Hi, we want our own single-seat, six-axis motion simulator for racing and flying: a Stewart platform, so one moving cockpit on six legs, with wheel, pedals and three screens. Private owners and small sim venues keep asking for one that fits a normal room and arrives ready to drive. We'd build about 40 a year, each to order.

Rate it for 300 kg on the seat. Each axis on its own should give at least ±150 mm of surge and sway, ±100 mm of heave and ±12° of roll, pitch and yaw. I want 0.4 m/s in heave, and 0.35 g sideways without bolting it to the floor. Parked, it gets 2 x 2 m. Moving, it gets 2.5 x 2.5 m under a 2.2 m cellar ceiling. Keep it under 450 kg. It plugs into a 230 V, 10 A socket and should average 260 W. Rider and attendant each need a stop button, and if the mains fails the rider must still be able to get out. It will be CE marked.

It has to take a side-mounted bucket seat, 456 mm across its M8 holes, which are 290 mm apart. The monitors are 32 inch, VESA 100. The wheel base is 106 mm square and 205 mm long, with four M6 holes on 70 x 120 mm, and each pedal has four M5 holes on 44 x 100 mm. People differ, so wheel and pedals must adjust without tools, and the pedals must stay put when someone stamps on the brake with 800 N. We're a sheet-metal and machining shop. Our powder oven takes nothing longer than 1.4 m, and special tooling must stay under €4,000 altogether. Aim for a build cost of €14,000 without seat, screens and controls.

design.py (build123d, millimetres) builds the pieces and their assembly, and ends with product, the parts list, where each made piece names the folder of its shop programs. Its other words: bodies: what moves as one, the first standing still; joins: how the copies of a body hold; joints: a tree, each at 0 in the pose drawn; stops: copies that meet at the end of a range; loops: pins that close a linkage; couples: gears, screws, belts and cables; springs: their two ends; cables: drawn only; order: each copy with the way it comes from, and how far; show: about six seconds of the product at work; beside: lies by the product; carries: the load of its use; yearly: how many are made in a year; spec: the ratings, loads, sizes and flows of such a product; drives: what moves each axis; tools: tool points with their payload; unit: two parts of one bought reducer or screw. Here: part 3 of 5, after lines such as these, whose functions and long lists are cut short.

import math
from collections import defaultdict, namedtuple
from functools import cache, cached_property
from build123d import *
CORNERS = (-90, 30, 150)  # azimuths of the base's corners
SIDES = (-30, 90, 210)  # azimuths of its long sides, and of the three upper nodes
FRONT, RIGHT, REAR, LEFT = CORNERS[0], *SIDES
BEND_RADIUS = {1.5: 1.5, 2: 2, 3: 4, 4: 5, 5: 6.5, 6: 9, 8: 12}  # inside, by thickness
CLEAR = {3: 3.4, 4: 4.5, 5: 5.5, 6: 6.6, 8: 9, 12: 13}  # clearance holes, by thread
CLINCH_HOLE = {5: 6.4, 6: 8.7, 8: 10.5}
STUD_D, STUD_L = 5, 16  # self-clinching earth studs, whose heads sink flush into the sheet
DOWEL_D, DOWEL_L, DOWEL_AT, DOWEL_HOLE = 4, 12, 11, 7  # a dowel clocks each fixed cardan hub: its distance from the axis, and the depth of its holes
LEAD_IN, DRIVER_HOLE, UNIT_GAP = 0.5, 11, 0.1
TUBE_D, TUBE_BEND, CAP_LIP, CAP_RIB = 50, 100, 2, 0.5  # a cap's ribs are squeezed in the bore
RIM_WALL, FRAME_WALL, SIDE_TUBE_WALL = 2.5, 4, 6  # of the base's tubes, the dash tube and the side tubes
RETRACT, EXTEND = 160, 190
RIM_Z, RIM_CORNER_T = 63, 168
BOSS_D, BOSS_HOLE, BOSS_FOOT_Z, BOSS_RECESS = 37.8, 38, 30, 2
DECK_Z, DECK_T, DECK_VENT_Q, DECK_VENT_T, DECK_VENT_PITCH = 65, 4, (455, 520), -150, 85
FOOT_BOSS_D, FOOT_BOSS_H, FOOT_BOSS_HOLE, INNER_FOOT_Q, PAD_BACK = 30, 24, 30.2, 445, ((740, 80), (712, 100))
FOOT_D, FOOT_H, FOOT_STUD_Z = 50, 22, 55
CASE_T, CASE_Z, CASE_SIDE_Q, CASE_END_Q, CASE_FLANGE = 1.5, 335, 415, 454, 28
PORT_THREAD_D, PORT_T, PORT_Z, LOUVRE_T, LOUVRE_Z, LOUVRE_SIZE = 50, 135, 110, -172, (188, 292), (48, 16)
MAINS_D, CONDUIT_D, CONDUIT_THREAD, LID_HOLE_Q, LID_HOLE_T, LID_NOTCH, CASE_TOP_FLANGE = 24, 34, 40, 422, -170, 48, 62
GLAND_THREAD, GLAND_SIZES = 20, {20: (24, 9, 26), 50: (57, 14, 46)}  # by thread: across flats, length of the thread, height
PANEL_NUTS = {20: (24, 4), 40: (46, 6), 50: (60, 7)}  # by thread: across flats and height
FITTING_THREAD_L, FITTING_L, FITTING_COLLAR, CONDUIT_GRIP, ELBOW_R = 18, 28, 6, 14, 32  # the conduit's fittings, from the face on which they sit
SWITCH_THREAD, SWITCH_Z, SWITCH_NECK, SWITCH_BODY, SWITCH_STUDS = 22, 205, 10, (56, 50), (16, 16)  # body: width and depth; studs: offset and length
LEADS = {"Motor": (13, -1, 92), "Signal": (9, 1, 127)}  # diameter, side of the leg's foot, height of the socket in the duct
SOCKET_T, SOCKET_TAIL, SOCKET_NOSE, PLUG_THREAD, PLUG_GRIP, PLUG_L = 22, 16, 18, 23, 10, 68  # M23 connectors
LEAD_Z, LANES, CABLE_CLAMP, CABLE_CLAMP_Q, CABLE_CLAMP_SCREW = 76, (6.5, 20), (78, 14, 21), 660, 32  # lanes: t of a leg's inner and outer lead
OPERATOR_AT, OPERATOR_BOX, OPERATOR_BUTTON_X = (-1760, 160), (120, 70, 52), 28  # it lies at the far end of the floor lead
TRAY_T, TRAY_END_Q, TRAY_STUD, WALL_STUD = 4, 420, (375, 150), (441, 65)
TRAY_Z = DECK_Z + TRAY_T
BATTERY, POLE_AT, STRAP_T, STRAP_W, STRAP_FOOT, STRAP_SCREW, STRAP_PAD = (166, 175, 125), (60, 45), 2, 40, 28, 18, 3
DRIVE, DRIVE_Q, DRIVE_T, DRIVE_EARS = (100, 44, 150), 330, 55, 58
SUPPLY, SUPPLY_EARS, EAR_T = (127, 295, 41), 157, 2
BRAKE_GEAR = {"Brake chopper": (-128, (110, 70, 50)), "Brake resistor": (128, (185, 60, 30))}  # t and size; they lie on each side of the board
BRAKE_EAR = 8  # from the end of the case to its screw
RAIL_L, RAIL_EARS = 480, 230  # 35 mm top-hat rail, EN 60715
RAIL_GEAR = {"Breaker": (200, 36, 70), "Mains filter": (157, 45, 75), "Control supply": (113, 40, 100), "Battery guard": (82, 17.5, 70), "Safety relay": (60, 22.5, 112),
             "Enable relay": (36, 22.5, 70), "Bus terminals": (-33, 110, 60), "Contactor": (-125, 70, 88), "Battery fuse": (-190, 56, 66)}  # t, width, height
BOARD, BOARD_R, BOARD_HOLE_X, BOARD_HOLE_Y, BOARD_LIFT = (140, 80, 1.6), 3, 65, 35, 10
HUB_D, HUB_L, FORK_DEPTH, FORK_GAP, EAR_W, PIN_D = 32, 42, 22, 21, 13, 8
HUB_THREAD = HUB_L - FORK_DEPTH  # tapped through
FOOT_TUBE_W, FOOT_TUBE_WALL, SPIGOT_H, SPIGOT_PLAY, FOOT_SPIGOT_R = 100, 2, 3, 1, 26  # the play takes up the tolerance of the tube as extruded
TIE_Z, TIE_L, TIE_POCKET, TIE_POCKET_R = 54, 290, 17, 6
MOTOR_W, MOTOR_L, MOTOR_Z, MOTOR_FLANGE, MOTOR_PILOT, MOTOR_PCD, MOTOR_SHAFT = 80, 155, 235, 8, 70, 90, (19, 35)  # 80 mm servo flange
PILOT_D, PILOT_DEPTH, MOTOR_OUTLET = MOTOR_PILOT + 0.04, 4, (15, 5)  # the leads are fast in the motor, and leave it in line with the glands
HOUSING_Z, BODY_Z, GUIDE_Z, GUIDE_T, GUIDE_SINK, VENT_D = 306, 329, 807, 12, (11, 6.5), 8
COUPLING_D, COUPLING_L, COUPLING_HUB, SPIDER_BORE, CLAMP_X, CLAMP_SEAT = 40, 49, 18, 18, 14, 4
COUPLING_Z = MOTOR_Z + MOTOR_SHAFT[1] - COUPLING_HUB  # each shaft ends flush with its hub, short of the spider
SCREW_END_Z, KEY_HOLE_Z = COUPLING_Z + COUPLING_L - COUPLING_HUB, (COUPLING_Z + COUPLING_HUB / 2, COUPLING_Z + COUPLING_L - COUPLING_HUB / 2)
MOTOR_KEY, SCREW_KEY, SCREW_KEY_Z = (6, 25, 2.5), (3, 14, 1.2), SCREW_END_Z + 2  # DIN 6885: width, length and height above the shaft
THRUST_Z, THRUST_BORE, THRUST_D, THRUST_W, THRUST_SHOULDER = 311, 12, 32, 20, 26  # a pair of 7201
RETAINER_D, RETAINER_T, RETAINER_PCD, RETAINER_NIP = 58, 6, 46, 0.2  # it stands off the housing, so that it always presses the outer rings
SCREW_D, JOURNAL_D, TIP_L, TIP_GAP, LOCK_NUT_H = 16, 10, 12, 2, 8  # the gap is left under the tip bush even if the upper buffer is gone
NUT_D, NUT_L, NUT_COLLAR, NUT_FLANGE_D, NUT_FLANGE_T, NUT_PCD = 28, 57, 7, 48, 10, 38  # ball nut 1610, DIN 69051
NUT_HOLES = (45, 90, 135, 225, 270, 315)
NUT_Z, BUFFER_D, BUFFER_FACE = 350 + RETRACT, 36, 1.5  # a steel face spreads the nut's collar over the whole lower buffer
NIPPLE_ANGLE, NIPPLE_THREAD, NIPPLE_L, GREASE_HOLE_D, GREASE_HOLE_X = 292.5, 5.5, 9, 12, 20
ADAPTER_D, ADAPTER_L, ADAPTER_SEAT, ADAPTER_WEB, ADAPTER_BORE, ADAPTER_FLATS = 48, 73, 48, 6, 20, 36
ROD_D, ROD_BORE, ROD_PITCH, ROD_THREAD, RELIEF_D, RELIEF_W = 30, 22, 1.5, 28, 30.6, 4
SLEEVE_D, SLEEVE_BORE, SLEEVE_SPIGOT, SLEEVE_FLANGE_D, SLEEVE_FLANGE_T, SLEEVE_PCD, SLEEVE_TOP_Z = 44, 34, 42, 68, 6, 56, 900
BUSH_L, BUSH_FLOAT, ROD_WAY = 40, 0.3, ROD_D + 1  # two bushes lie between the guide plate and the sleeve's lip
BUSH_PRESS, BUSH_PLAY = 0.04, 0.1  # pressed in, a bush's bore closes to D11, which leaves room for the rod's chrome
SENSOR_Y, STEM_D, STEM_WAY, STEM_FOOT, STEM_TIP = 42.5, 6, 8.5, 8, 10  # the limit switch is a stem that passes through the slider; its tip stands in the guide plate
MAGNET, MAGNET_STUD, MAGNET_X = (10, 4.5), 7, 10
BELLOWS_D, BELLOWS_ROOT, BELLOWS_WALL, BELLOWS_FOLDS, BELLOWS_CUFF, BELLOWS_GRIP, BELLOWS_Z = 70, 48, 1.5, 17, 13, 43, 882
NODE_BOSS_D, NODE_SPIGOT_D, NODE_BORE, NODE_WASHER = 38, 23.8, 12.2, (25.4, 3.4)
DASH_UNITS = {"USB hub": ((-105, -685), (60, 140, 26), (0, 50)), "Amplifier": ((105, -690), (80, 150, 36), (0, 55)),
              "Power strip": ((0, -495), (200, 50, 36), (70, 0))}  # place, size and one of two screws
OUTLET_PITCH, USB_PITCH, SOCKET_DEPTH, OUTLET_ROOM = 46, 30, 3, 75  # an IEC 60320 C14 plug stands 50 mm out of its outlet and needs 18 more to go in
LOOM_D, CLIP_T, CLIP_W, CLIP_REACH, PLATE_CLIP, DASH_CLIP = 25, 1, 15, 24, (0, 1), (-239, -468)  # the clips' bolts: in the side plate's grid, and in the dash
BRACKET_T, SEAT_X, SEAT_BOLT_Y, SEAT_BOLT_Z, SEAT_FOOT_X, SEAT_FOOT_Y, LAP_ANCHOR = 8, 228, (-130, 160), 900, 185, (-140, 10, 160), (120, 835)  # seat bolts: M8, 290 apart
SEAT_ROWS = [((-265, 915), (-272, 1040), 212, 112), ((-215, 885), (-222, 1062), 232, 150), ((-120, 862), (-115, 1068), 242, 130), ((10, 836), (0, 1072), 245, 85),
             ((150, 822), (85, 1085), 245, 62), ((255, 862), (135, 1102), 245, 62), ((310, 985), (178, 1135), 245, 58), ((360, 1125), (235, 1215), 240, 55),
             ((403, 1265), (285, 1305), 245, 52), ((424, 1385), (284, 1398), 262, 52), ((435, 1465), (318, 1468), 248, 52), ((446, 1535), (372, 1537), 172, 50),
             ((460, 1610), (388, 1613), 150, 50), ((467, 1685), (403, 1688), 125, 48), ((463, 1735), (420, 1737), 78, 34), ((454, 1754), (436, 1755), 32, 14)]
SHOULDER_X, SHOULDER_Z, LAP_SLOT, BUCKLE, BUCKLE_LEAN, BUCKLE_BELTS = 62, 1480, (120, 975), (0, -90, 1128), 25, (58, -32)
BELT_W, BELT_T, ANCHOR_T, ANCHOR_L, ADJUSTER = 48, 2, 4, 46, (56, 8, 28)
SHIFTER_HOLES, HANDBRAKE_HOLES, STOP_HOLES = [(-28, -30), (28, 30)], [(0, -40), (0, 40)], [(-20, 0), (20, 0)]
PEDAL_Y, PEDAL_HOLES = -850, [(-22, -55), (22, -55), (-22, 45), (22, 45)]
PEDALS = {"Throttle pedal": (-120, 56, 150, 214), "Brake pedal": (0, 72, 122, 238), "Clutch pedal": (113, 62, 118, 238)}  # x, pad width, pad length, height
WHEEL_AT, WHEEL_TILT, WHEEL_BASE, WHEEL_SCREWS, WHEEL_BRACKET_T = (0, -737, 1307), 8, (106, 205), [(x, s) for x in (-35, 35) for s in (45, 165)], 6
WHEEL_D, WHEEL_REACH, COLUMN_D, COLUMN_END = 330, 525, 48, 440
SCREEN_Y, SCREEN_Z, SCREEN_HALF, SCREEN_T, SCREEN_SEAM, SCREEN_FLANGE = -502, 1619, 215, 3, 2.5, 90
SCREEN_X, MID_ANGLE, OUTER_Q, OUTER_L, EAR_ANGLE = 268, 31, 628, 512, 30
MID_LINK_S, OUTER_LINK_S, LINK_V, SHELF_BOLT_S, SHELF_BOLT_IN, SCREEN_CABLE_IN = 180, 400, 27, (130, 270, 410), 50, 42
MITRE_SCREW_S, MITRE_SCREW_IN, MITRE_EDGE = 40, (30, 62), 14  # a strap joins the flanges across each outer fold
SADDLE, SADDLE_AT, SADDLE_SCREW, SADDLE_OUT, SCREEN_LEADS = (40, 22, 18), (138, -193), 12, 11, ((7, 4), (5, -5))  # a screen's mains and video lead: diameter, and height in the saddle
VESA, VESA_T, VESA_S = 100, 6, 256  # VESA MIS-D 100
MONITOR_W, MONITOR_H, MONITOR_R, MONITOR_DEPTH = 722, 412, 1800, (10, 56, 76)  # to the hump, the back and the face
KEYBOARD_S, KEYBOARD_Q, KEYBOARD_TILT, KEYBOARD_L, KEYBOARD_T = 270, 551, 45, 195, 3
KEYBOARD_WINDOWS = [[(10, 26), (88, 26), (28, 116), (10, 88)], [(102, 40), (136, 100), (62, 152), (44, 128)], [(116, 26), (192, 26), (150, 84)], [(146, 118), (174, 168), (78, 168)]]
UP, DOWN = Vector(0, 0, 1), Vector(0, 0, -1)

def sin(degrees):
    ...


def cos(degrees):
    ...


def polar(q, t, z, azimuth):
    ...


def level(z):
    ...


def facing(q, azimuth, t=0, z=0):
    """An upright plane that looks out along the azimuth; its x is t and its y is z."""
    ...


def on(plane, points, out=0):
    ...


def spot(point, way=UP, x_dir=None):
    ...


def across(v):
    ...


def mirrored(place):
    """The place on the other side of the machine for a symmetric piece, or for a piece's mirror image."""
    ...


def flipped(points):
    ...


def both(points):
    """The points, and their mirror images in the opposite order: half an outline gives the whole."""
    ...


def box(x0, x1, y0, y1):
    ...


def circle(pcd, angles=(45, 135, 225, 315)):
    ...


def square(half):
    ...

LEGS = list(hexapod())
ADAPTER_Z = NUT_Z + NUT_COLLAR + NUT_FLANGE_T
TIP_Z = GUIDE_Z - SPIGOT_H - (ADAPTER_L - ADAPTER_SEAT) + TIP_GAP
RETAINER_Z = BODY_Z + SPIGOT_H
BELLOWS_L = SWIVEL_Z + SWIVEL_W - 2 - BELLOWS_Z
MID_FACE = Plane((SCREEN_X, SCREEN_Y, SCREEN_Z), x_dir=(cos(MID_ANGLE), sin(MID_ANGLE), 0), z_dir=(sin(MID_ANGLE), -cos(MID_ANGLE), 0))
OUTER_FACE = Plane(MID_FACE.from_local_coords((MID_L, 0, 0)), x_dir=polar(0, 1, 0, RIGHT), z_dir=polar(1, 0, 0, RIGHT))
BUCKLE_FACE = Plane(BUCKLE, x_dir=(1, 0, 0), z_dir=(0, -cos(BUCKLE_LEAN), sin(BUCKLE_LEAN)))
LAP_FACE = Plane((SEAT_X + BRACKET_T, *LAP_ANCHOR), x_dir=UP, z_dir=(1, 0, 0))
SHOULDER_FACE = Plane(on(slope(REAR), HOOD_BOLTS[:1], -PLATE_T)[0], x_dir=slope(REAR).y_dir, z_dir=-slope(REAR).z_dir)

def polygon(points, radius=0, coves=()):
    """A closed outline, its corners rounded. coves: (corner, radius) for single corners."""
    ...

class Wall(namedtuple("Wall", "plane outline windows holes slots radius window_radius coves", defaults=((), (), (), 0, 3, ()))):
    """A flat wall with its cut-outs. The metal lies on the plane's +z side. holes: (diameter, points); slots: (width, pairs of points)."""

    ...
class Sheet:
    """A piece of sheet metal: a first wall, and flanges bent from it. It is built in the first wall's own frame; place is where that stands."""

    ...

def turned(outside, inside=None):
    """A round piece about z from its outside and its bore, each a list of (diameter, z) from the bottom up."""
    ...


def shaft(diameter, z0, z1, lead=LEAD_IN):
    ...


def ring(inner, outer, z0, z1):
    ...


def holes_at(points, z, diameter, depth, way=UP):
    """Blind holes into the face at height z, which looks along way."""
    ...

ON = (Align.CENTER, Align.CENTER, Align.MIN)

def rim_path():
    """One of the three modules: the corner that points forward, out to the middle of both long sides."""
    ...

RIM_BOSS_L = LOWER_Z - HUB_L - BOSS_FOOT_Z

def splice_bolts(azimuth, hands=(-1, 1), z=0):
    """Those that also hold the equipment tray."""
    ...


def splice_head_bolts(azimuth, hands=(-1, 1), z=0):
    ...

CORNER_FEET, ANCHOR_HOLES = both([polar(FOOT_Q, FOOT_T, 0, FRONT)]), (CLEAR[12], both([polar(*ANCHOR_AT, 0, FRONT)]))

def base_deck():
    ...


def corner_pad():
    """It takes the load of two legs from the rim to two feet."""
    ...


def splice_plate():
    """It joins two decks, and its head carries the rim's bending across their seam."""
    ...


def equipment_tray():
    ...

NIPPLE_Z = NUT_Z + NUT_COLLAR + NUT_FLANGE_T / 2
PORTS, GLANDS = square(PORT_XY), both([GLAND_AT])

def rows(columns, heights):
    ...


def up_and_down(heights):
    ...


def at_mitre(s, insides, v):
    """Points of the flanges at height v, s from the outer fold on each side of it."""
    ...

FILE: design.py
@cache
def facet_link():
    link = Sheet(VESA_T, Wall(MID_FACE.offset(-SCREEN_T - VESA_T), box(MID_LINK_S - 14, MID_LINK_S + 14, -LINK_V - 14, LINK_V + 14), radius=6))
    return link.drill(on(MID_FACE, rows([MID_LINK_S], up_and_down([LINK_V])), -SCREEN_T), -MID_FACE.z_dir, 6)


def make_facet_link():
    return facet_link().solid()


@cache
def mitre_strap():
    """As it lies on the lower flanges."""
    v, (near, far) = SCREEN_T - SCREEN_HALF, MITRE_SCREW_IN
    mid, outer = at_mitre(MITRE_SCREW_S + MITRE_EDGE, (near - MITRE_EDGE, far + MITRE_EDGE), v)
    strap = Sheet(SCREEN_T, Wall(level(SCREEN_Z + v), mid + outer[::-1], radius=6))
    return strap.drill(sum(at_mitre(MITRE_SCREW_S, MITRE_SCREW_IN, v), []), UP, 5)


def make_mitre_strap():
    return mitre_strap().solid()


def keyboard_bolts(z):
    return [OUTER_FACE.from_local_coords((s, z - SCREEN_Z, -SHELF_BOLT_IN)) for s in SHELF_BOLT_S]


@cache
def keyboard_holder():
    z = SCREEN_Z - SCREEN_HALF - KEYBOARD_T
    middle = OUTER_FACE.from_local_coords((KEYBOARD_S, z - SCREEN_Z, KEYBOARD_Q - OUTER_Q))
    bed = Plane(middle, x_dir=-OUTER_FACE.x_dir, z_dir=polar(sin(KEYBOARD_TILT), 0, -cos(KEYBOARD_TILT), RIGHT))
    outline = [(0, 108), (45, 168), (45, KEYBOARD_L), (195, KEYBOARD_L), (195, 172), (164, 106), (214, 52), (214, -8)]
    holder = Sheet(KEYBOARD_T, Wall(bed, outline + flipped(outline[1:])[::-1], KEYBOARD_WINDOWS + [flipped(w) for w in KEYBOARD_WINDOWS]))
    top = Plane(middle, x_dir=OUTER_FACE.x_dir, z_dir=UP)
    holder.flange(Wall(top, box(-214, 214, -45, 5), holes=[(CLEAR[5], keyboard_bolts(z))]))
    ledge = Plane(bed.from_local_coords((0, KEYBOARD_L - KEYBOARD_T, 0)), x_dir=bed.x_dir, z_dir=bed.y_dir)
    for lip in (box(45, 195, -KEYBOARD_T, 24), box(-195, -45, -KEYBOARD_T, 24)):
        holder.flange(Wall(ledge, lip), relief=True)
    return holder


def make_keyboard_holder():
    return keyboard_holder().solid()


# ---------------------------------------------------------------- bought parts
def socket(part_top, across_flats, depth):
    with BuildPart() as part:
        with BuildSketch(level(part_top)):
            RegularPolygon(across_flats / 2, 6, major_radius=False)
        extrude(amount=-depth)
    return part.part


def make_cap_screw(d, length):  # ISO 4762
    head, key = {3: (5.5, 2.5), 4: (7, 3), 5: (8.5, 4), 6: (10, 5), 8: (13, 6), 12: (18, 10)}[d]
    with BuildPart() as part:
        add(turned([(d - 0.8, -length), (d, 0.4 - length), (d, 0), (head, 0), (head, 0.9 * d), (0.9 * head, d)]))
        add(socket(d, key, 0.55 * d), mode=Mode.SUBTRACT)
    return part.part

def make_button_screw(d, length):  # ISO 7380
    head, height, key = {4: (7.6, 2.2, 2.5), 5: (9.5, 2.75, 3), 6: (10.5, 3.3, 4), 8: (14, 4.4, 5)}[d]
    with BuildPart() as part:
        with BuildSketch(Plane.XZ):
            with BuildLine():
                Polyline((0.65 * key, height), (0, height), (0, -length), (d / 2 - 0.4, -length), (d / 2, 0.4 - length), (d / 2, 0), (head / 2, 0), (head / 2, 0.15 * height))
                RadiusArc((head / 2, 0.15 * height), (0.65 * key, height), -0.6 * head)
            make_face()
        revolve(axis=Axis.Z)
        add(socket(height, key, 0.65 * height), mode=Mode.SUBTRACT)
    return part.part


def make_hex_bolt():  # ISO 4017 M12x80
    with BuildPart() as part:
        add(socket(7.5, 18, 7.5))
        add(turned([(10.8, -80), (12, -79.4), (12, 0)]))
    return part.part


def make_earth_stud():
    return turned([(STUD_D, 0), *shaft(STUD_D, 0, STUD_L, 0.6)[2:]])


def make_dowel():  # ISO 2338
    return turned(shaft(DOWEL_D, 0, DOWEL_L, 0.4))


def make_wedge_washer():
    return ring(CLEAR[12], NODE_WASHER[0], 0, NODE_WASHER[1])


def make_tie_rod():
    return turned(shaft(6, -TIE_L, 0, 0.4))


def make_countersunk_screw():  # ISO 10642 M4x12
    with BuildPart() as part:
        add(turned([(3.2, -12), (4, -11.6), (4, -2.48), (8.96, 0)]))
        add(socket(0, 2.5, 1.8), mode=Mode.SUBTRACT)
    return part.part


def make_nut(d):  # ISO 7040, and ISO 4035 in M12
    flats, height, collar = {5: (8, 4.7, 1.5), 6: (10, 5.2, 1.8), 8: (13, 6.8, 2.4), 12: (18, 6, 0)}[d]
    with BuildPart() as part:
        add(socket(height, flats, height))
        if collar:
            add(turned([(0.94 * flats, height), (0.8 * flats, height + collar)]))
        Hole(d / 2)
    return part.part


def make_clinch_nut(d):
    outer, height = {5: (8.7, 2), 6: (11, 4), 8: (12.7, 5.5)}[d]
    return turned([(CLINCH_HOLE[d], -0.9), (CLINCH_HOLE[d], 0), (outer, 0), (outer, height)], [(d, -0.9), (d, height)])


def make_standoff():
    with BuildPart() as part:
        add(socket(BOARD_LIFT, 5.5, BOARD_LIFT))
        add(turned([(3, -6), (3, 0)]))
        add(holes_at([(0, 0)], BOARD_LIFT, 3, 7), mode=Mode.SUBTRACT)
    return part.part


def make_clamp_lever():
    with BuildPart() as part:
        add(turned([(8, -20), (8, 0), (17, 0), (17, 8), (19, 10), (19, 24), (14, 27)]))
        with BuildSketch(Plane.XZ):
            add(polygon([(5, 12), (62, 26), (66, 33), (5, 24)], 2))
        extrude(amount=5, both=True)
    return part.part


def make_tube_cap(wall):
    ribs = TUBE_D - 2 * (wall - CAP_RIB)
    return turned([*shaft(ribs, -12, 0, 1)[:2], (ribs, 0), (TUBE_D, 0), (TUBE_D, CAP_LIP - 0.1)], [(ribs - 6, -12), (ribs - 6, -1), (0, -1), (0, CAP_LIP - 0.1)])


def make_domed_cap():
    ribs = TUBE_D / 2 - FRAME_WALL + CAP_RIB
    with BuildPart() as part:
        with BuildSketch(Plane.XZ):
            with BuildLine():
                Polyline((0, 12), (0, 6), (ribs - 3, -1), (ribs - 3, -12), (ribs - 1, -12), (ribs, -11), (ribs, 0), (TUBE_D / 2, 0))
                EllipticalCenterArc((0, 0), TUBE_D / 2, 12, 0, arc_size=90)
            make_face()
        revolve(axis=Axis.Z)
    return part.part


def make_grommet(hole, opening, grip):
    """The sheet lies in the groove between its flange and its lip."""
    inside = [(opening, -grip - 2), (opening, 2)] if opening else None
    return turned([(hole - 1, -grip - 2), (hole + 1.6, -grip), (hole, -grip), (hole, 0), (hole + 6, 0), (hole + 3, 2)], inside)


def make_louvre():
    w, h = LOUVRE_SIZE
    with BuildPart() as part:
        Box(w + 6, h + 6, 2, align=ON)
        Box(w - 0.1, h - 0.1, 16, align=(Align.CENTER, Align.CENTER, Align.MAX))
        fillet(part.edges().filter_by(Axis.Z), 1.2)
        with BuildSketch(Plane.YZ):  # a barb on each long side
            add(polygon(both([(h / 2 - 0.1, -6), (h / 2 + 0.4, -CASE_T - 0.1)])))
        extrude(amount=5, both=True)
        with Locations((0, 0, 2)):
            Box(w - 3, h - 3, 40, mode=Mode.SUBTRACT)
        with GridLocations(8, 0, 5, 1):
            Box(6, h - 3, 50, mode=Mode.SUBTRACT)
    return part.part


def make_cable_clamp():
    with BuildPart() as part:
        Box(*CABLE_CLAMP, align=ON)
        add(holes_at(both([(CABLE_CLAMP_SCREW, 0)]), CABLE_CLAMP[2], CLEAR[4], CABLE_CLAMP[2]), mode=Mode.SUBTRACT)
        for diameter, side, _ in LEADS.values():
            with Locations(*[spot((hand * LANES[hand == side], 0, LEAD_Z - DECK_Z), (0, 1, 0)) for hand in (1, -1)]):
                Cylinder(diameter / 2, CABLE_CLAMP[1], mode=Mode.SUBTRACT)
    return part.part


def make_gland(d, opening):
    """Its thread points to -z; its cap nut squeezes a seal round the lead."""
    flats, length, height = GLAND_SIZES[d]
    with BuildPart() as part:
        add(turned([(d, -length), (d, 0.7 * height), (0.96 * flats, 0.7 * height), (0.9 * flats, 0.88 * height), (0.72 * flats, height)], [(opening, -length), (opening, height)]))
        for top, depth in ((0.16, 0.16), (0.7, 0.4)):
            add(socket(top * height, flats, depth * height))
        Hole(opening / 2)
    return part.part


def make_panel_nut(d):
    flats, height = PANEL_NUTS[d]
    with BuildPart() as part:
        add(socket(height, flats, height))
        Hole(d / 2)
    return part.part


def fitting_outline():
    """At -z a cap squeezes an insert with a hole for each lead."""
    d, cap = CONDUIT_THREAD, CONDUIT_THREAD - 3
    return [*shaft(cap, -FITTING_L, 0, 1)[:2], (cap, -FITTING_THREAD_L), (d, -FITTING_THREAD_L), (d, 0), (d + 6, 0), (d + 6, FITTING_COLLAR - 2), (d + 2, FITTING_COLLAR)]


def make_conduit_fitting():
    """The conduit comes in from +z and locks in it by its ribs."""
    return turned(fitting_outline(), [(LOOM_D + 1, -FITTING_L), (LOOM_D + 1, -CONDUIT_GRIP), (CONDUIT_D, -CONDUIT_GRIP), (CONDUIT_D, FITTING_COLLAR)])


def make_conduit_elbow():
    """The conduit comes in from +x."""
    with BuildPart() as part:
        add(turned(fitting_outline(), [(LOOM_D + 1, -FITTING_L), (LOOM_D + 1, FITTING_COLLAR)]))
        with BuildSketch(level(FITTING_COLLAR)):
            Circle(CONDUIT_D / 2)
            Circle((LOOM_D + 1) / 2, mode=Mode.SUBTRACT)
        revolve(axis=Axis((ELBOW_R, 0, FITTING_COLLAR), (0, 1, 0)), revolution_arc=90)
        with Locations(spot((ELBOW_R, 0, FITTING_COLLAR + ELBOW_R), (1, 0, 0))):
            add(turned(shaft(CONDUIT_THREAD + 2, 0, 4 + CONDUIT_GRIP, 2), [(LOOM_D + 1, 0), (LOOM_D + 1, 4), (CONDUIT_D, 4), (CONDUIT_D, 4 + CONDUIT_GRIP)]))
    return part.part


def make_loom_clip():
    """Its bolt is at the origin, and the loom runs along y on the -x side."""
    radius = LOOM_D / 2 + CLIP_T
    with BuildPart() as part:
        with BuildSketch(Plane.XZ):
            add(polygon(box(-CLIP_REACH, CLIP_W / 2, 0, 2 * CLIP_T)))
            with Locations((-CLIP_REACH, radius)):
                Circle(radius)
                Circle(LOOM_D / 2, mode=Mode.SUBTRACT)
        extrude(amount=CLIP_W / 2, both=True)
        Hole(CLEAR[6] / 2)
    return part.part


def make_cable_saddle():
    with BuildPart() as part:
        Box(*SADDLE, align=ON)
        add(holes_at(both([(SADDLE_SCREW, 0)]), 0, 5, 6.5, DOWN), mode=Mode.SUBTRACT)
        for diameter, v in SCREEN_LEADS:
            with Locations(spot((0, v, SADDLE_OUT), (1, 0, 0))):
                Cylinder(diameter / 2, SADDLE[0], mode=Mode.SUBTRACT)
    return part.part


def make_socket():
    """Its tail passes through the wall toward -z. A keyway inside lets only its own plug in."""
    with BuildPart() as part:
        add(turned([(GLAND_THREAD, -SOCKET_TAIL), (GLAND_THREAD, 0), (PLUG_THREAD, 0), (PLUG_THREAD, SOCKET_NOSE)]))
        add(socket(4, 25, 4))
        add(holes_at([(0, 0)], SOCKET_NOSE, PLUG_THREAD - 5, PLUG_GRIP), mode=Mode.SUBTRACT)
        add(holes_at([(0, PLUG_THREAD / 2 - 3)], SOCKET_NOSE, 3, PLUG_GRIP), mode=Mode.SUBTRACT)
    return part.part


def make_plug():
    return turned([*shaft(27, 0, 22, 1), (24, 22), (24, PLUG_L - 14), (21, PLUG_L - 14), (21, PLUG_L - 3), (17, PLUG_L)], [(PLUG_THREAD, 0), (PLUG_THREAD, PLUG_GRIP), (0, PLUG_GRIP), (0, PLUG_L)])


def make_switch(studs):
    """It lies behind the wall, which begins at z = 0, and its neck passes through."""
    (width, depth), (offset, length) = SWITCH_BODY, SWITCH_STUDS
    with BuildPart() as part:
        Box(width, width, depth, align=(Align.CENTER, Align.CENTER, Align.MAX))
        fillet(part.edges().filter_by(Axis.Z), 8)
        Cylinder(SWITCH_THREAD / 2, SWITCH_NECK, align=ON)
        if studs:
            add(holes_at([(0, -offset), (0, offset)], -depth, 10, length))
    return part.part


def make_switch_handle():
    with BuildPart() as part:
        add(turned([(SWITCH_BODY[0], 0), (SWITCH_BODY[0], 6), (44, 8), (42, 18)], [(SWITCH_THREAD, 0), (SWITCH_THREAD, SWITCH_NECK), (0, SWITCH_NECK), (0, 18)]))
        with BuildSketch(level(18)):
            SlotOverall(42, 12, rotation=90)
            with Locations((0, 12)):  # for a padlock
                Circle(3, mode=Mode.SUBTRACT)
        extrude(amount=16)
    return part.part


def make_foot():
    return turned([(FOOT_D - 4, 0), (FOOT_D, 2), (FOOT_D, FOOT_H - 6), (24, FOOT_H), (12, FOOT_H), (12, FOOT_STUD_Z)])


def eared_case(size, ears, hole_points):
    """A case that stands on a flat foot with screw holes."""
    with BuildPart() as part:
        Box(*size, align=ON)
        Box(*ears, EAR_T, align=ON)
        add(holes_at(hole_points, EAR_T, CLEAR[4], EAR_T), mode=Mode.SUBTRACT)
    return part.part


def make_servo_drive():
    length, width, height = DRIVE
    with BuildPart() as part:
        add(eared_case(DRIVE, (2 * DRIVE_EARS + 14, width), both([(DRIVE_EARS, 0)])))
        with Locations((0, width / 2, height / 2 + 5)), GridLocations(12, 0, 8, 1):
            Box(6, 16, height - 10, mode=Mode.SUBTRACT)  # heat sink
        with Locations((0, -6, height)), GridLocations(24, 0, 4, 1):
            Box(18, 12, 10, align=ON)  # keyed plugs: bus, CAN and stop, encoder, motor and brake
    return part.part


def make_bus_supply():
    with BuildPart() as part:
        add(eared_case(SUPPLY, (SUPPLY[0] - 16, 2 * SUPPLY_EARS + 14), box(-45, 45, -SUPPLY_EARS, SUPPLY_EARS)))
        with Locations((0, 0, SUPPLY[2])), GridLocations(0, SUPPLY[1] - 24, 1, 2):
            Box(50, 14, 10, align=ON)  # terminals
    return part.part


def make_brake_unit(name):
    _, (length, width, height) = BRAKE_GEAR[name]
    with BuildPart() as part:
        add(eared_case((length, width, height), (length + 4 * BRAKE_EAR, width), both([(length / 2 + BRAKE_EAR, 0)])))
        with Locations((0, -width / 2, height / 2 + 1), (0, width / 2, height / 2 + 1)), Locations(*[(0, 0, k * height / 4) for k in (-1, 0, 1)]):
            Box(length, 10, 4, mode=Mode.SUBTRACT)  # cooling ribs
    return part.part


def make_battery():
    with BuildPart() as part:
        Box(*BATTERY, align=ON)
        fillet(part.edges().filter_by(lambda edge: edge.center().Z > 0), 3)
        with Locations((POLE_AT[0], 0, BATTERY[2])), GridLocations(0, 2 * POLE_AT[1], 1, 2):
            Cylinder(8, 8, align=ON)
    return part.part


def make_strap_lining():
    x, y, top = BATTERY
    with BuildPart() as part:
        with BuildSketch(level(top + STRAP_PAD)):
            Rectangle(2 * (x + STRAP_PAD), STRAP_W)
            Rectangle(STRAP_W, 2 * (y + STRAP_PAD))
        extrude(amount=10 - top)
        fillet([edge for edge in part.edges().group_by(Axis.Z)[-1] if edge.length < STRAP_W + 1], BEND_RADIUS[STRAP_T])
        Box(2 * x, 2 * y, 2 * top, mode=Mode.SUBTRACT)
    return part.part


def make_din_rail():
    with BuildPart() as part:
        with BuildSketch(Plane.XZ):
            add(polygon(both([(13.5, 0), (13.5, 6.5), (17.5, 6.5), (17.5, 7.5), (12.5, 7.5), (12.5, 1)])))
        extrude(amount=RAIL_L / 2, both=True)
        add(holes_at([(0, -RAIL_EARS), (0, RAIL_EARS)], 1, CLEAR[4], 1), mode=Mode.SUBTRACT)
    return part.part


def make_rail_unit(name):
    _, width, height = RAIL_GEAR[name]
    with BuildPart() as part:
        with BuildSketch(Plane.XZ):
            add(polygon(both([(16.7, 3), (42, 3), (42, 0.7 * height), (24, 0.7 * height), (24, height)]) + [(-16.7, 6.5), (-17.5, 6.5), (-17.5, 7.5), (17.5, 7.5), (17.5, 6.5), (16.7, 6.5)]))
        extrude(amount=width / 2, both=True)
    return part.part


def make_cardan_yoke():
    """The pin lies along x through the origin; the hub points to +z."""
    with BuildPart() as part:
        with BuildSketch(Plane.YZ):
            add(polygon(both([(EAR_W / 2, 0), (EAR_W / 2, FORK_DEPTH - 8), (HUB_D / 2, FORK_DEPTH + 2), (HUB_D / 2, HUB_L)])))
            Circle(EAR_W / 2)
            Circle(PIN_D / 2, mode=Mode.SUBTRACT)
        extrude(amount=HUB_D, both=True)
        add(turned(shaft(HUB_D, -EAR_W, HUB_L)), mode=Mode.INTERSECT)
        Box(FORK_GAP, HUB_D, 2 * FORK_DEPTH, mode=Mode.SUBTRACT)
        add(holes_at([(0, 0)], HUB_L, 12, HUB_THREAD + 1), mode=Mode.SUBTRACT)
        add(holes_at([(DOWEL_AT, 0)], HUB_L, DOWEL_D + 0.1, DOWEL_HOLE), mode=Mode.SUBTRACT)
    return part.part


def make_cardan_cross():
    with BuildPart() as part:
        Box(11, 11, 11)
        for turn in ((0, 90, 0), (90, 0, 0)):
            Cylinder(PIN_D / 2 + 1, FORK_GAP - 2 * UNIT_GAP, rotation=turn)
            Cylinder(PIN_D / 2 - UNIT_GAP, HUB_D - 1, rotation=turn)
    return part.part


def journal(diameter, collar, z0, z1, z2, gap=0):
    """A shaft that ends at z0 inside its unit, with a collar from z1 to z2. With a gap, the room that it turns in."""
    return [(diameter + 2 * gap, z0 - gap), (diameter + 2 * gap, z1 - gap), (collar + 2 * gap, z1 - gap), (collar + 2 * gap, z2 + gap), (diameter + 2 * gap, z2 + gap)]


ROTOR, WHEEL_ROTOR = (MOTOR_SHAFT[0], 40, -120, -100, -20), (30, 40, *[WHEEL_BASE[1] - back for back in (80, 60, 20)])


def make_servo_motor():
    """The flange's face is at z = 0."""
    with BuildPart() as part:
        with BuildSketch(level(-MOTOR_L)):
            RectangleRounded(MOTOR_W, MOTOR_W, 6)
        extrude(amount=MOTOR_L)
        with BuildSketch(level(-MOTOR_L)):  # the corners are cut away for the screws
            with Locations(*square(MOTOR_W / 2)):
                RectangleRounded(29, 29, 6)
        extrude(amount=MOTOR_L - MOTOR_FLANGE, mode=Mode.SUBTRACT)
        add(ring(MOTOR_SHAFT[0] + 8, MOTOR_PILOT, 0, 3))
        add(holes_at(GLANDS, -MOTOR_L, *MOTOR_OUTLET))  # outlets of the leads: motor and brake, encoder
        add(holes_at(circle(MOTOR_PCD), 0, 6, MOTOR_FLANGE), mode=Mode.SUBTRACT)
        add(turned([*journal(*ROTOR, UNIT_GAP), (MOTOR_SHAFT[0] + 2 * UNIT_GAP, 0)]), mode=Mode.SUBTRACT)
    return part.part


def parallel_key(size, shaft_d, z):
    """It stands on the -x side of its shaft, from z up."""
    width, length, proud = size
    with BuildPart() as part:
        with BuildSketch(Plane.YZ.offset(-shaft_d / 2 - proud)):
            with Locations((0, z + length / 2)):
                SlotOverall(length, width, rotation=90)
        extrude(amount=width)
    return part.part


def make_servo_rotor():
    d, length = MOTOR_SHAFT
    with BuildPart() as part:
        add(turned([*journal(*ROTOR), *shaft(d, 0, length)[2:]]))
        add(parallel_key(MOTOR_KEY, d, length - MOTOR_KEY[1] - 2))
    return part.part


def make_screw_key():
    return parallel_key(SCREW_KEY, JOURNAL_D, SCREW_KEY_Z)


def make_coupling():
    hub, upper, radius = COUPLING_HUB, COUPLING_L - COUPLING_HUB, COUPLING_D / 2
    outside = [(COUPLING_D, 0), (COUPLING_D, hub), (COUPLING_D - 4, hub), (COUPLING_D - 4, upper), (COUPLING_D, upper), (COUPLING_D, COUPLING_L)]
    with BuildPart() as part:
        add(turned(outside, [(MOTOR_SHAFT[0], 0), (MOTOR_SHAFT[0], hub), (SPIDER_BORE, hub), (SPIDER_BORE, upper), (JOURNAL_D, upper), (JOURNAL_D, COUPLING_L)]))
        for (width, _, proud), d, z0, z1 in ((MOTOR_KEY, MOTOR_SHAFT[0], 0, hub), (SCREW_KEY, JOURNAL_D, upper, COUPLING_L)):  # keyways
            with Locations((0, 0, z0)):
                Box(d / 2 + proud + 0.2, width, z1 - z0, align=(Align.MAX, Align.CENTER, Align.MIN), mode=Mode.SUBTRACT)
        with Locations((radius / 2, 0, COUPLING_L / 2)), Locations((0, 0, (hub - COUPLING_L) / 2), (0, 0, (COUPLING_L - hub) / 2)):
            Box(radius, 1.2, hub, mode=Mode.SUBTRACT)  # each hub is slit
        with Locations(*[spot((CLAMP_X, -radius, z - COUPLING_Z), (0, -1, 0)) for z in KEY_HOLE_Z]):
            CounterBoreHole(CLEAR[4] / 2, 3.8, radius - CLAMP_SEAT, radius)
            Hole(2, 2 * radius)
    return part.part


def raceway(width, z0, z1, gap=0):
    return [*journal(18, 21, z0 + gap, width / 4, 3 * width / 4, gap), (18 + 2 * gap, z1)]


def make_inner_ring(width):
    return turned(raceway(width, 0, width), [(THRUST_BORE, 0), (THRUST_BORE, width)])


def make_outer_ring(diameter, width):
    land = diameter - 5 if diameter < 30 else diameter - 7
    return turned(shaft(diameter, 0, width, 0.3), [(land, 0), (land, 1), *raceway(width, 1, width - 1, UNIT_GAP), (land, width - 1), (land, width)])


def make_lock_nut():
    with BuildPart() as part:
        add(ring(THRUST_BORE, 21, 0, LOCK_NUT_H))
        with Locations((0, 0, LOCK_NUT_H / 2)), PolarLocations(10.5, 4):
            Box(3, 3, LOCK_NUT_H, mode=Mode.SUBTRACT)
    return part.part


def make_ball_screw():
    nut_z, shoulder, groove = THRUST_Z - LOCK_NUT_H - 1, THRUST_Z + THRUST_W, TIP_Z + TIP_L + 0.1
    with BuildPart() as part:
        add(turned([*shaft(JOURNAL_D, SCREW_END_Z, nut_z)[:2], (JOURNAL_D, nut_z), (THRUST_BORE, nut_z), (THRUST_BORE, shoulder), (SCREW_D, shoulder), (SCREW_D, TIP_Z), (JOURNAL_D, TIP_Z),
                    (JOURNAL_D, groove), (8, groove), (8, groove + 1.05), (JOURNAL_D, groove + 1.05), *shaft(JOURNAL_D, groove, groove + 4)[2:]]))
        add(make_screw_key(), mode=Mode.SUBTRACT)
    return part.part


NIPPLE = facing(NUT_FLANGE_D / 2, NIPPLE_ANGLE, z=NIPPLE_Z - NUT_Z)  # in the nut's own frame


def make_ball_nut():
    top = NUT_COLLAR + NUT_FLANGE_T
    with BuildPart() as part:
        add(turned([(NUT_D, 0), (NUT_D, NUT_COLLAR), (NUT_FLANGE_D, NUT_COLLAR), (NUT_FLANGE_D, top), (NUT_D, top), *shaft(NUT_D, 0, NUT_L)[2:]], [(SCREW_D + 2 * UNIT_GAP, z) for z in (0, NUT_L)]))
        Box(40, 2 * NUT_FLANGE_D, 2 * NUT_L, mode=Mode.INTERSECT)
        add(holes_at(circle(NUT_PCD, NUT_HOLES), top, CLEAR[5], NUT_FLANGE_T), mode=Mode.SUBTRACT)
        with Locations(NIPPLE.offset(1).location):  # grease port
            Hole(3, NIPPLE_THREAD + 2.5)
    return part.part


def make_grease_nipple():  # DIN 3405 A, for a pointed nozzle
    with BuildPart() as part:
        add(turned([(6, -NIPPLE_THREAD), (6, NIPPLE_L)], [(2, -NIPPLE_THREAD), (2, NIPPLE_L - 2), (5, NIPPLE_L)]))
        add(socket(4, 7, 4))
    return part.part


def make_e_clip():  # DIN 6799 8
    with BuildPart() as part:
        add(ring(8, 16, 0, 1))
        with Locations((6, 0, 0.5)):
            Box(12, 6.9, 1, mode=Mode.SUBTRACT)
    return part.part


def make_lower_buffer():
    top = NUT_Z - RETRACT - RETAINER_Z - RETAINER_T
    return turned([(BUFFER_D, 0), (BUFFER_D, top - BUFFER_FACE), (BUFFER_D + 1, top - BUFFER_FACE), (BUFFER_D + 1, top)], [(SCREW_D + 2, 0), (SCREW_D + 2, top)])


UPPER_BUFFER_Z = ADAPTER_Z + ADAPTER_L + EXTEND


def make_upper_buffer():
    return ring(ROD_D + 2, ADAPTER_D + 2, 0, GUIDE_Z - SPIGOT_H - UPPER_BUFFER_Z)


def make_rod_bush():
    free_bore = ROD_D + BUSH_PLAY + BUSH_PRESS
    return turned(shaft(SLEEVE_BORE + BUSH_PRESS, 0, BUSH_L), [(free_bore, 0), (free_bore, BUSH_L)])


STEM_L = GUIDE_Z - SPIGOT_H + STEM_TIP - RETAINER_Z


def make_limit_switch():
    """A contact lies in the stem at each limit. It opens as the magnet passes outward, and stays open until the magnet comes back."""
    with BuildPart() as part:
        add(turned([(5, -STEM_FOOT), (5, 0), (STEM_D, 0), *shaft(STEM_D, 0, STEM_L, 1.5)[2:]]))
        add(socket(5, 7, 5))  # the hexagon passes the slider too
    return part.part


def make_home_magnet():
    d, height = MAGNET
    return turned([(d, -height), (d, 0), (3, 0), (3, MAGNET_STUD)])


def make_bellows():
    pitch = (BELLOWS_L - 2 * BELLOWS_CUFF) / BELLOWS_FOLDS

    def skin(less):
        root, crest, cuff = BELLOWS_ROOT - less, BELLOWS_D - less, BELLOWS_GRIP + 2 * BELLOWS_WALL - less
        folds = [(d, BELLOWS_CUFF + (k + f) * pitch) for k in range(BELLOWS_FOLDS) for d, f in ((crest, 0.38), (crest, 0.62), (root, 1))]
        return [(cuff, 0), (cuff, BELLOWS_CUFF), *folds[:-1], (cuff, BELLOWS_L - BELLOWS_CUFF), (cuff, BELLOWS_L)]

    with BuildPart() as part:
        add(turned(skin(0), skin(2 * BELLOWS_WALL)))
        for z in (3, BELLOWS_L - 10):  # an ear clamp on each cuff
            add(ring(BELLOWS_GRIP + 1, BELLOWS_ROOT, z, z + 7))
    return part.part


def seat_section(back, rim, half, padding):
    back, rim = Vector(0, *back), Vector(0, *rim)
    depth, side = (rim - back).length, min(48, 0.45 * half)
    hollow = depth - padding
    shell = [(0.5 * half, 0.01 * depth), (0.8 * half, 0.12 * depth), (0.9 * half, 0.5 * depth), (0.97 * half, 0.8 * depth)]
    cover = [(0.995 * half, 0.8 * depth), (half, 0.9 * depth), (half - side / 2, depth), (half - side, padding + 0.8 * hollow), (0.93 * half - side, padding + 0.4 * hollow),
             (0.5 * half, padding + 0.04 * hollow)]
    hem = [shell[-1], cover[0]]  # the cover wraps the rim, and ends on the shell in a hem
    curves = [*flipped(shell)[::-1], (0, 0), *shell], hem, [*cover, (0, padding), *flipped(cover)[::-1]], flipped(hem)[::-1]
    return Wire([Edge.make_spline([back + Vector(x, 0, 0) + (rim - back) * (d / depth) for x, d in points], parameters=list(range(len(points)))) for points in curves])


def make_seat():
    with BuildPart() as part:
        add(Solid.make_loft([seat_section(*row) for row in SEAT_ROWS]))
        for hand in (1, -1):
            with Locations(*[spot((hand * SEAT_X, y, SEAT_BOLT_Z), (-hand, 0, 0)) for y in SEAT_BOLT_Y]):
                Cylinder(16, 58, align=ON)
                Cylinder(4, 18, align=ON, mode=Mode.SUBTRACT)
        with BuildSketch(Plane.XZ.offset(-300)):  # slots for the shoulder belts
            with Locations(*both([(SHOULDER_X, SHOULDER_Z)])):
                SlotOverall(BELT_W + 34, 34)
        extrude(amount=-200, mode=Mode.SUBTRACT)
        with BuildSketch(Plane.YZ):  # and for the lap belt
            with Locations(LAP_SLOT):
                SlotOverall(BELT_W + 50, 40)
        extrude(amount=2 * SEAT_X, both=True, mode=Mode.SUBTRACT)
    return part.part


def belt(angle, run, anchor):
    """Webbing from the buckle, where it leaves at an angle, through (place, direction of its width) to the face of an anchor. An adjuster sits on its last span."""
    wide = BUCKLE_FACE.y_dir * cos(angle) - BUCKLE_FACE.x_dir * sin(angle)
    points = [(at, wide) for at in on(BUCKLE_FACE, [(r * cos(angle), r * sin(angle)) for r in (6, 84, 92)], -BELT_T / 2)]
    points += [*run, *[(at, anchor.y_dir) for at in on(anchor, [(ANCHOR_L + 12, 0), (ANCHOR_L + 2, 0), (ANCHOR_L - 26, 0)], ANCHOR_T + BELT_T / 2)]]
    sections = []
    for k, (at, way) in enumerate(points):
        at, before, after = (Vector(points[min(max(k + step, 0), len(points) - 1)][0]) for step in (0, -1, 1))
        wide = Vector(way).normalized() * math.copysign(1, wide.dot(Vector(way)))
        thick = sum((v.normalized() for v in (at - before, after - at) if v.length), Vector()).cross(wide).normalized()
        sections.append(Wire.make_polygon([at + wide * (a * BELT_W / 2) + thick * (b * BELT_T / 2) for a, b in square(1)]))
    start, end = Vector(run[-1][0]), points[-3][0]
    return [Solid.make_loft(sections, ruled=True), Box(*ADJUSTER, mode=Mode.PRIVATE).moved(spot((start + end) / 2, end - start, (end - start).cross(anchor.y_dir).cross(end - start)))]


def make_harness():
    x, y, (slot_y, slot_z), (shoulder, lap) = (1, 0, 0), (0, 1, 0), LAP_SLOT, BUCKLE_BELTS
    with BuildPart() as part:
        add(belt(shoulder, [((SHOULDER_X, 90, 1275), x), ((SHOULDER_X, 270, 1410), x), ((SHOULDER_X, 345, SHOULDER_Z), x), ((SHOULDER_X, 452, SHOULDER_Z), x)], SHOULDER_FACE))
        add(belt(lap, [((118, -85, 1060), (0.6, 0, 0.8)), ((130, 50, 1020), (0, 0.8, 0.6)), ((150, slot_y, slot_z + 2), y), ((SEAT_X + 11, slot_y, slot_z - 4), y), ((SEAT_X + 13, slot_y, 935), y)], LAP_FACE))
        mirror(about=Plane.YZ)
    return part.part


def make_harness_buckle():
    with BuildPart() as part:
        add(turned([(64, 0), (64, 18), (56, 22), (28, 22), (28, 32)]))
        for angle in (*BUCKLE_BELTS, *(180 - a for a in BUCKLE_BELTS)):  # tongues and adjusters
            with Locations(Rot(0, 0, angle)), Locations((40, 0, 0)):
                Box(30, 30, 4, align=ON)
                with Locations((26, 0, 0)):
                    Box(30, BELT_W + 8, 12, align=ON)
    return part.part


def make_belt_anchor():
    with BuildPart() as part:
        with BuildSketch():
            add(polygon([(-14, -10), (16, -BELT_W / 2 - 4), (ANCHOR_L, -BELT_W / 2 - 4), (ANCHOR_L, BELT_W / 2 + 4), (16, BELT_W / 2 + 4), (-14, 10)], 5))
            Circle(CLEAR[8] / 2, mode=Mode.SUBTRACT)
            with Locations((ANCHOR_L - 13, 0)):
                SlotOverall(BELT_W, 6, rotation=90, mode=Mode.SUBTRACT)
        extrude(amount=ANCHOR_T)
    return part.part


def make_monitor():
    """The face of the VESA boss is at z = 0, and the screen looks toward +z."""
    boss, back, face = MONITOR_DEPTH

    def curved(half, z0, z1):
        rise = MONITOR_R - math.sqrt(MONITOR_R**2 - half**2)
        with BuildSketch(Plane.XZ) as sketch:
            with BuildLine():
                ThreePointArc((-half, z0 + rise), (0, z0), (half, z0 + rise))
                ThreePointArc((-half, z1 + rise), (0, z1), (half, z1 + rise))
                Line((half, z0 + rise), (half, z1 + rise))
                Line((-half, z0 + rise), (-half, z1 + rise))
            make_face()
        return sketch.sketch

    with BuildPart() as hump:
        extrude(curved(MONITOR_W / 2, boss, back + 1), MONITOR_H / 2, both=True)
        for z, half in ((0, 285), (2 * face, 355)):  # its ends are bevelled
            with BuildSketch(level(z)):
                add(polygon(both([(half - 65, -140), (half, -75), (half, 15), (half - 55, 75)])))
        loft(ruled=True, mode=Mode.INTERSECT)
        with BuildSketch():  # vents
            for hand in (1, -1):
                with Locations(*[(hand * x, 50) for x in range(82, 143, 10)]):
                    Rectangle(30, 3.5, rotation=hand * 125)
        extrude(amount=boss + 9, mode=Mode.SUBTRACT)
    with BuildPart() as part:
        extrude(curved(MONITOR_W / 2, back, face), MONITOR_H / 2, both=True)
        extrude(curved(MONITOR_W / 2 - 8, face - 1.5, face + 5), MONITOR_H / 2 - 10, both=True, mode=Mode.SUBTRACT)
        add(hump.part)
        Box(VESA + 26, VESA + 26, 2 * boss, align=ON)
        add(holes_at(square(VESA / 2), 0, 4, 10, DOWN), mode=Mode.SUBTRACT)
    return part.part


def wheel_base_holes():
    return [(-x, WHEEL_BASE[0] / 2, s) for x, s in WHEEL_SCREWS]


def make_wheel_base():
    width, length = WHEEL_BASE
    with BuildPart() as part:
        Box(width, width, length, align=ON)
        chamfer(part.edges().filter_by(Axis.Z), 10)
        with Locations((-width / 2, 0, length / 2), (width / 2, 0, length / 2)), GridLocations(0, 14, 1, 5):
            Box(8, 6, length - 30, mode=Mode.SUBTRACT)  # cooling ribs
        with BuildSketch():  # the back cover, its switch and its screws
            RectangleRounded(width - 14, width - 14, 10)
            with Locations((0, 14)):
                Circle(10, mode=Mode.SUBTRACT)
                Circle(6)
            with Locations(*both([(39, 39), (39, -10)])):
                Circle(3, mode=Mode.SUBTRACT)
        extrude(amount=-2)
        with Locations((0, -32, 0)), GridLocations(20, 0, 4, 1):
            Box(13, 12, 12)  # sockets
        with Locations(*[spot(at, (0, 1, 0)) for at in wheel_base_holes()]):
            Hole(3, 12)
        add(turned([*journal(*WHEEL_ROTOR, UNIT_GAP), (WHEEL_ROTOR[0] + 2 * UNIT_GAP, length)]), mode=Mode.SUBTRACT)
    return part.part


def make_wheel_shaft():
    length = WHEEL_BASE[1]
    with BuildPart() as part:
        add(turned([*journal(*WHEEL_ROTOR), (WHEEL_ROTOR[0], length + 4), (62, length + 4), (62, length + 75),
                    (COLUMN_D, length + 85), (COLUMN_D, COLUMN_END - 90), (60, COLUMN_END - 90), (60, COLUMN_END - 70), (40, COLUMN_END - 70), (40, COLUMN_END)]))
        with Locations(*[spot((0, 30, length + s), (0, 1, 0)) for s in (20, 62)]):  # the extension's thumb screws
            add(turned([(6, 0), (6, 9), (14, 9), (14, 15)]))
        with Locations((0, -32, COLUMN_END - 80)):  # the lug of its clamp
            Box(14, 16, 16)
    return part.part

def make_steering_wheel():
    rim = WHEEL_D / 2 - 15
    with BuildPart() as part:
        add(turned([(66, COLUMN_END - 40), (66, WHEEL_REACH - 30), (90, WHEEL_REACH - 22), (90, WHEEL_REACH + 6)], [(40, COLUMN_END - 40), (40, COLUMN_END), (0, COLUMN_END), (0, WHEEL_REACH + 6)]))
        with Locations((0, 0, WHEEL_REACH)):
            Torus(rim, 15)
            with PolarLocations(rim / 2, 3, start_angle=180, angular_range=270):
                Box(rim, 38, 6)
        with Locations((0, 0, WHEEL_REACH - 34)), GridLocations(150, 0, 2, 1):  # shift paddles
            Box(34, 95, 4)
        with Locations((0, 0, WHEEL_REACH - 34)):
            Box(150, 20, 4)
    return part.part


def make_pedal(name):
    """It stands on z = 0; the foot presses toward -y."""
    _, width, length, height = PEDALS[name]
    lean = 13
    pad = Plane((0, 42, height), x_dir=(-1, 0, 0), z_dir=(0, cos(lean), sin(lean)))
    with BuildPart() as part:
        with BuildSketch():
            RectangleRounded(60, 150, 6)
        extrude(amount=5)
        for x in (-14, 11):
            with BuildSketch(Plane.YZ.offset(x)):  # side frames and the arm
                add(polygon([(-72, 4), (72, 4), (72, 30), (68, 70), (72, height - 130), (47, height - 14), (24, height - 16), (40, height - 130), (34, 60), (-20, 32), (-50, 66), (-72, 66)]))
            extrude(amount=3)
        with BuildSketch(pad):
            with Locations((0, -length / 2)):
                RectangleRounded(width, length, 10)
                with GridLocations(16, 26, 2 if width > 70 else 1, 3):
                    Circle(3, mode=Mode.SUBTRACT)
        extrude(amount=4)
        with Locations(*[spot((0, y, z), (1, 0, 0)) for y, z in ((34, height - 26), (54, 96), (56, 22), (-60, 50))]):
            Cylinder(5, 40)  # pins
        with Locations(spot((0, -60, 50), (0, 114, 46))):  # spring stack and load cell
            Cylinder(4, 122, align=ON)
            with Locations((0, 0, 22)):
                Cylinder(17 if width > 70 else 10, 62, align=ON)
        add(holes_at(PEDAL_HOLES, 5, 5, 5), mode=Mode.SUBTRACT)
    return part.part


def make_speaker():
    """Its back is at z = 0."""
    with BuildPart() as ribs:  # one runs along each corner
        for z, size in ((10, (114, 76)), (90, (160, 108))):
            with BuildSketch(level(z)):
                Rectangle(*size)
        loft(ruled=True)
        with BuildSketch():
            for angle in (34, -34):
                Rectangle(200, 8, rotation=angle)
        extrude(amount=90, mode=Mode.INTERSECT)
    with BuildPart() as part:
        for z, size, radius in ((0, (118, 80), 16), (40, (142, 96), 16), (88, (160, 108), 12), (98, (160, 108), 12)):
            with BuildSketch(level(z)):
                RectangleRounded(*size, radius)
        loft(ruled=True)
        add(ribs.part)
        with Locations((0, 33, 0)):  # the terminals' recess
            Box(26, 8, 12, mode=Mode.SUBTRACT)
        with BuildSketch(level(98)):
            RectangleRounded(144, 92, 8)
        extrude(amount=-3, mode=Mode.SUBTRACT)
        add(holes_at([(0, -5)], 0, 6, 12, DOWN), mode=Mode.SUBTRACT)
    return part.part


def make_shifter():
    with BuildPart() as part:
        Box(96, 116, 152, align=ON)
        chamfer(part.edges().filter_by(Axis.Z), 8)
        with Locations((0, 0, 76)), GridLocations(13, 116, 6, 2):
            Box(6, 10, 132, mode=Mode.SUBTRACT)
        add(turned([(56, 152), (50, 160), (12, 166), (12, 250), (30, 256), (38, 290), (36, 304), (20, 312)]))
        add(holes_at(SHIFTER_HOLES, 0, 6, 12, DOWN), mode=Mode.SUBTRACT)
    return part.part


def make_handbrake():
    with BuildPart() as part:
        with BuildSketch(Plane.YZ):
            add(polygon([(-52, 0), (56, 0), (56, 40), (-20, 70), (-72, 190), (-88, 186), (-52, 60)], 3))
        extrude(amount=11, both=True)
        add(turned([(18, 170), (18, 196), *shaft(30, 196, 328, 3)[1:]]).moved(Location((0, -80, 0))))
        add(holes_at(HANDBRAKE_HOLES, 0, 6, 12, DOWN), mode=Mode.SUBTRACT)
    return part.part


def dash_sockets(name):
    """A unit's sockets, as (place, direction in which it looks), in the unit's own frame."""
    _, (x, y, z), _ = DASH_UNITS[name]
    if name == "Power strip":
        return [(Vector(-x / 2, -10, z / 2), Vector(-1, 0, 0)), *[(Vector((k - 1.5) * OUTLET_PITCH, -y / 2, z / 2), Vector(0, -1, 0)) for k in range(4)]]
    count = 4 if name == "USB hub" else 2
    return [(Vector(hand * x / 2, ((count - 1) / 2 - k) * USB_PITCH, z / 2), Vector(hand, 0, 0)) for hand in (-1, 1) for k in range(count)]


def dash_unit_screws(name):
    dx, dy = DASH_UNITS[name][2]
    return [(-dx, -dy), (dx, dy)]


def make_dash_unit(name):
    with BuildPart() as part:
        Box(*DASH_UNITS[name][1], align=ON)
        fillet(part.edges().filter_by(Axis.Z), 2)
        with Locations(*[spot(at, way, UP) for at, way in dash_sockets(name)]):
            Box(*((20, 24) if name == "Power strip" else (9, 14)), 2 * SOCKET_DEPTH, mode=Mode.SUBTRACT)
        add(holes_at(dash_unit_screws(name), 0, 5, 10, DOWN), mode=Mode.SUBTRACT)
    return part.part


def make_stop_box():
    with BuildPart() as part:
        Box(62, 62, 52, align=ON)
        fillet(part.edges().filter_by(Axis.Z), 6)
        add(holes_at([(0, 0)], 52, 22, 20), mode=Mode.SUBTRACT)
        add(holes_at(STOP_HOLES, 0, 6, 12, DOWN), mode=Mode.SUBTRACT)
    return part.part


def make_operator_box():
    with BuildPart() as part:
        Box(*OPERATOR_BOX, align=ON)
        fillet(part.edges().filter_by(Axis.Z), 6)
        add(holes_at(both([(OPERATOR_BUTTON_X, 0)]), OPERATOR_BOX[2], 22, 20), mode=Mode.SUBTRACT)
    return part.part


def make_reset_button():
    return turned([(22, 32), (22, 52), (29, 52), (29, 62), (23, 62), (23, 60)], [(0, 32), (0, 60)])


def make_stop_button():
    return turned([(22, 32), (22, 66), (40, 68), (40, 76), (28, 81)])


# ---------------------------------------------------------------- assembly, step by step
PLACES, BODIES, JOINS = defaultdict(list), defaultdict(list), []
HERE = Location()


class Steps(list):
    """Steps of assembly. Each names its copies and keeps their places and bodies. frame and hand say where the work is being done."""

    def __init__(self, body, frame=HERE, hand=1):
        super().__init__()
        self.body, self.frame, self.hand = body, frame, hand

    def at(self, frame=HERE, hand=1):
        self.frame, self.hand = frame, hand
        return self

    def way(self, way):
        way = Plane(self.frame * spot((0, 0, 0), way)).z_dir
        return way if self.hand > 0 else across(way)

    def add(self, piece, place, body=None):
        place = self.frame * (Location(place) if isinstance(place, (Vector, tuple)) else place)
        piece = piece.replace("*", "right" if self.hand > 0 else "left")
        PLACES[piece].append(place if self.hand > 0 else mirrored(place))
        name = f"{piece}-{len(PLACES[piece])}"
        BODIES[body or self.body].append(name)
        return name

    def step(self, names, way=UP, travel=60, then=None):
        """then: a second move outward, where the first leaves the copies among what is there."""
        way = self.way(way)
        self.append({"put": names, **({"path": [way * travel, self.way(then) * then.length]} if then else {"from": way, "travel": travel})})

    def put(self, piece, place, way=UP, travel=60, body=None, **joins):
        """One copy; each keyword names a kind of join and what it is joined to."""
        name = self.add(piece, place, body)
        self.step([name], way, travel)
        for kind, others in joins.items():
            JOINS.extend([name, other, kind] for other in ([others] if isinstance(others, str) else others))
        return name

    def many(self, piece, points, way=UP, travel=60, body=None, then=None, **joins):
        """Copies that stand along one direction, and come in along it."""
        names = [self.add(piece, spot(point, way), body) for point in points]
        self.step(names, way, travel, then)
        JOINS.extend([name, other, kind] for kind, other in joins.items() for name in names)
        return names

    def screws(self, piece, points, way=UP, body=None, travel=None, then=None):
        return self.many(piece, points, way, travel or int(piece.rpartition("x")[2]) + 2, body, then)

    def earth_stud(self, plate, point, thickness):
        """A stud, pressed up through a plate whose coat is masked there, with a lock nut for the ring terminal."""
        self.put("Earth stud", point, DOWN, STUD_L + 2, press=plate)
        self.put("Nut M5", point + UP * thickness, UP, STUD_L)

    def cardan_boss(self, piece, place, length, travel, holder):
        """The welding jig turns the boss by its dowel hole, which lies along the cardan's pin. The dowel is pressed in after coating."""
        boss = self.put(piece, place, Plane(place).z_dir, travel, weld=holder)
        self.dowel(place * Pos(DOWEL_AT, 0, length), boss)
        return boss

    def dowel(self, place, holder):
        """Half of it stands out of the face at place."""
        self.put("Dowel", place * Pos(0, 0, -DOWEL_L / 2), Plane(place).z_dir, DOWEL_L, press=holder)

    def fitting(self, piece, face, thickness, d, travel):
        """A threaded fitting in a wall, with a lock nut behind. face: the wall's outside at the hole."""
        self.put(piece, face.location, face.z_dir, travel)
        self.put(f"Panel nut M{d}", spot(face.origin - face.z_dir * thickness, -face.z_dir, face.x_dir), -face.z_dir, travel)

    def bolts(self, piece, points, way, grip):
        """Screws with lock nuts; the points lie under the heads."""
        self.screws(piece, points, way)
        self.many("Nut M" + piece.partition(" M")[2][0], [p - way * grip for p in points], -way, 16)

    def group(self, name, steps, way=UP, travel=60):
        self.append({"group": name, "steps": steps})
        self.step(["@" + name], way, travel)

    def flat(self, sheet):
        """The place of a flat piece, which is turned over to serve the other side."""
        return sheet.place if self.hand > 0 else sheet.place * Pos(0, 0, sheet.thickness) * Rot(0, 180, 0)

    def aside(self, body=None):
        return Steps(body or self.body, self.frame, self.hand)


def turn(azimuth, start=FRONT):
    return Rot(0, 0, azimuth - start)


def tube_ends(path, z=0):
    return [(path[end] + UP * z, (path[end] - path[inner]).normalized()) for end, inner in ((0, 1), (-1, -2))]


def build_base(steps):
    """The base is built on trestles, and is set down when the legs are on."""
    seat = DECK_Z - DECK_T - FOOT_BOSS_H
    for k, azimuth in enumerate(CORNERS, 1):  # three welded modules
        module = steps.at(turn(azimuth)).aside()
        tube = module.put("Rim tube", UP * RIM_Z)
        for leg in LEGS[:2]:
            module.cardan_boss("Rim boss", spot((leg.lower.X, leg.lower.Y, BOSS_FOOT_Z), UP, leg.frame.x_dir), RIM_BOSS_L, 80, tube)
        deck = module.put("Base deck", base_deck().place, UP, 40, weld=tube)
        pad = module.put("Corner pad", corner_pad().place, DOWN, 40, weld=[deck, tube])
        for foot in CORNER_FEET:
            module.put("Foot boss", foot + UP * seat, DOWN, 30, weld=pad)
        for at, way in tube_ends(rim_path(), RIM_Z):
            module.many("Tube cap", [at], way, 20, press=tube)
        fit_feet(module, CORNER_FEET, seat)
        steps.group(f"base module {k}", module, UP, 110)
    for azimuth in SIDES:
        splice = steps.at(turn(azimuth, REAR)).aside()
        plate, foot = splice.put("Splice plate", splice_plate().place), polar(INNER_FOOT_Q, 0, 0, REAR)
        splice.put("Foot boss", foot + UP * seat, DOWN, 30, weld=plate)
        fit_feet(splice, [foot], seat)
        steps.group(f"splice {azimuth}", splice, DOWN, 70)
        steps.screws("Nylon patch screw M8x12", splice_head_bolts(REAR, z=DECK_Z))
    tray = steps.at().aside()
    tray.earth_stud(tray.put("Equipment tray", equipment_tray().place), polar(*TRAY_STUD, DECK_Z, REAR), TRAY_T)
    steps.group("equipment tray", tray)
    steps.screws("Nylon patch screw M8x16", [p for a in SIDES for p in splice_bolts(a, z=TRAY_Z)])


def fit_feet(steps, points, seat):
    for point in points:
        foot = steps.aside()
        foot.put("Foot", point)
        foot.put("Foot nut", point + UP * (seat - 6), UP, 30)
        steps.group(f"foot {len(PLACES['Foot'])}", foot, DOWN, 30)
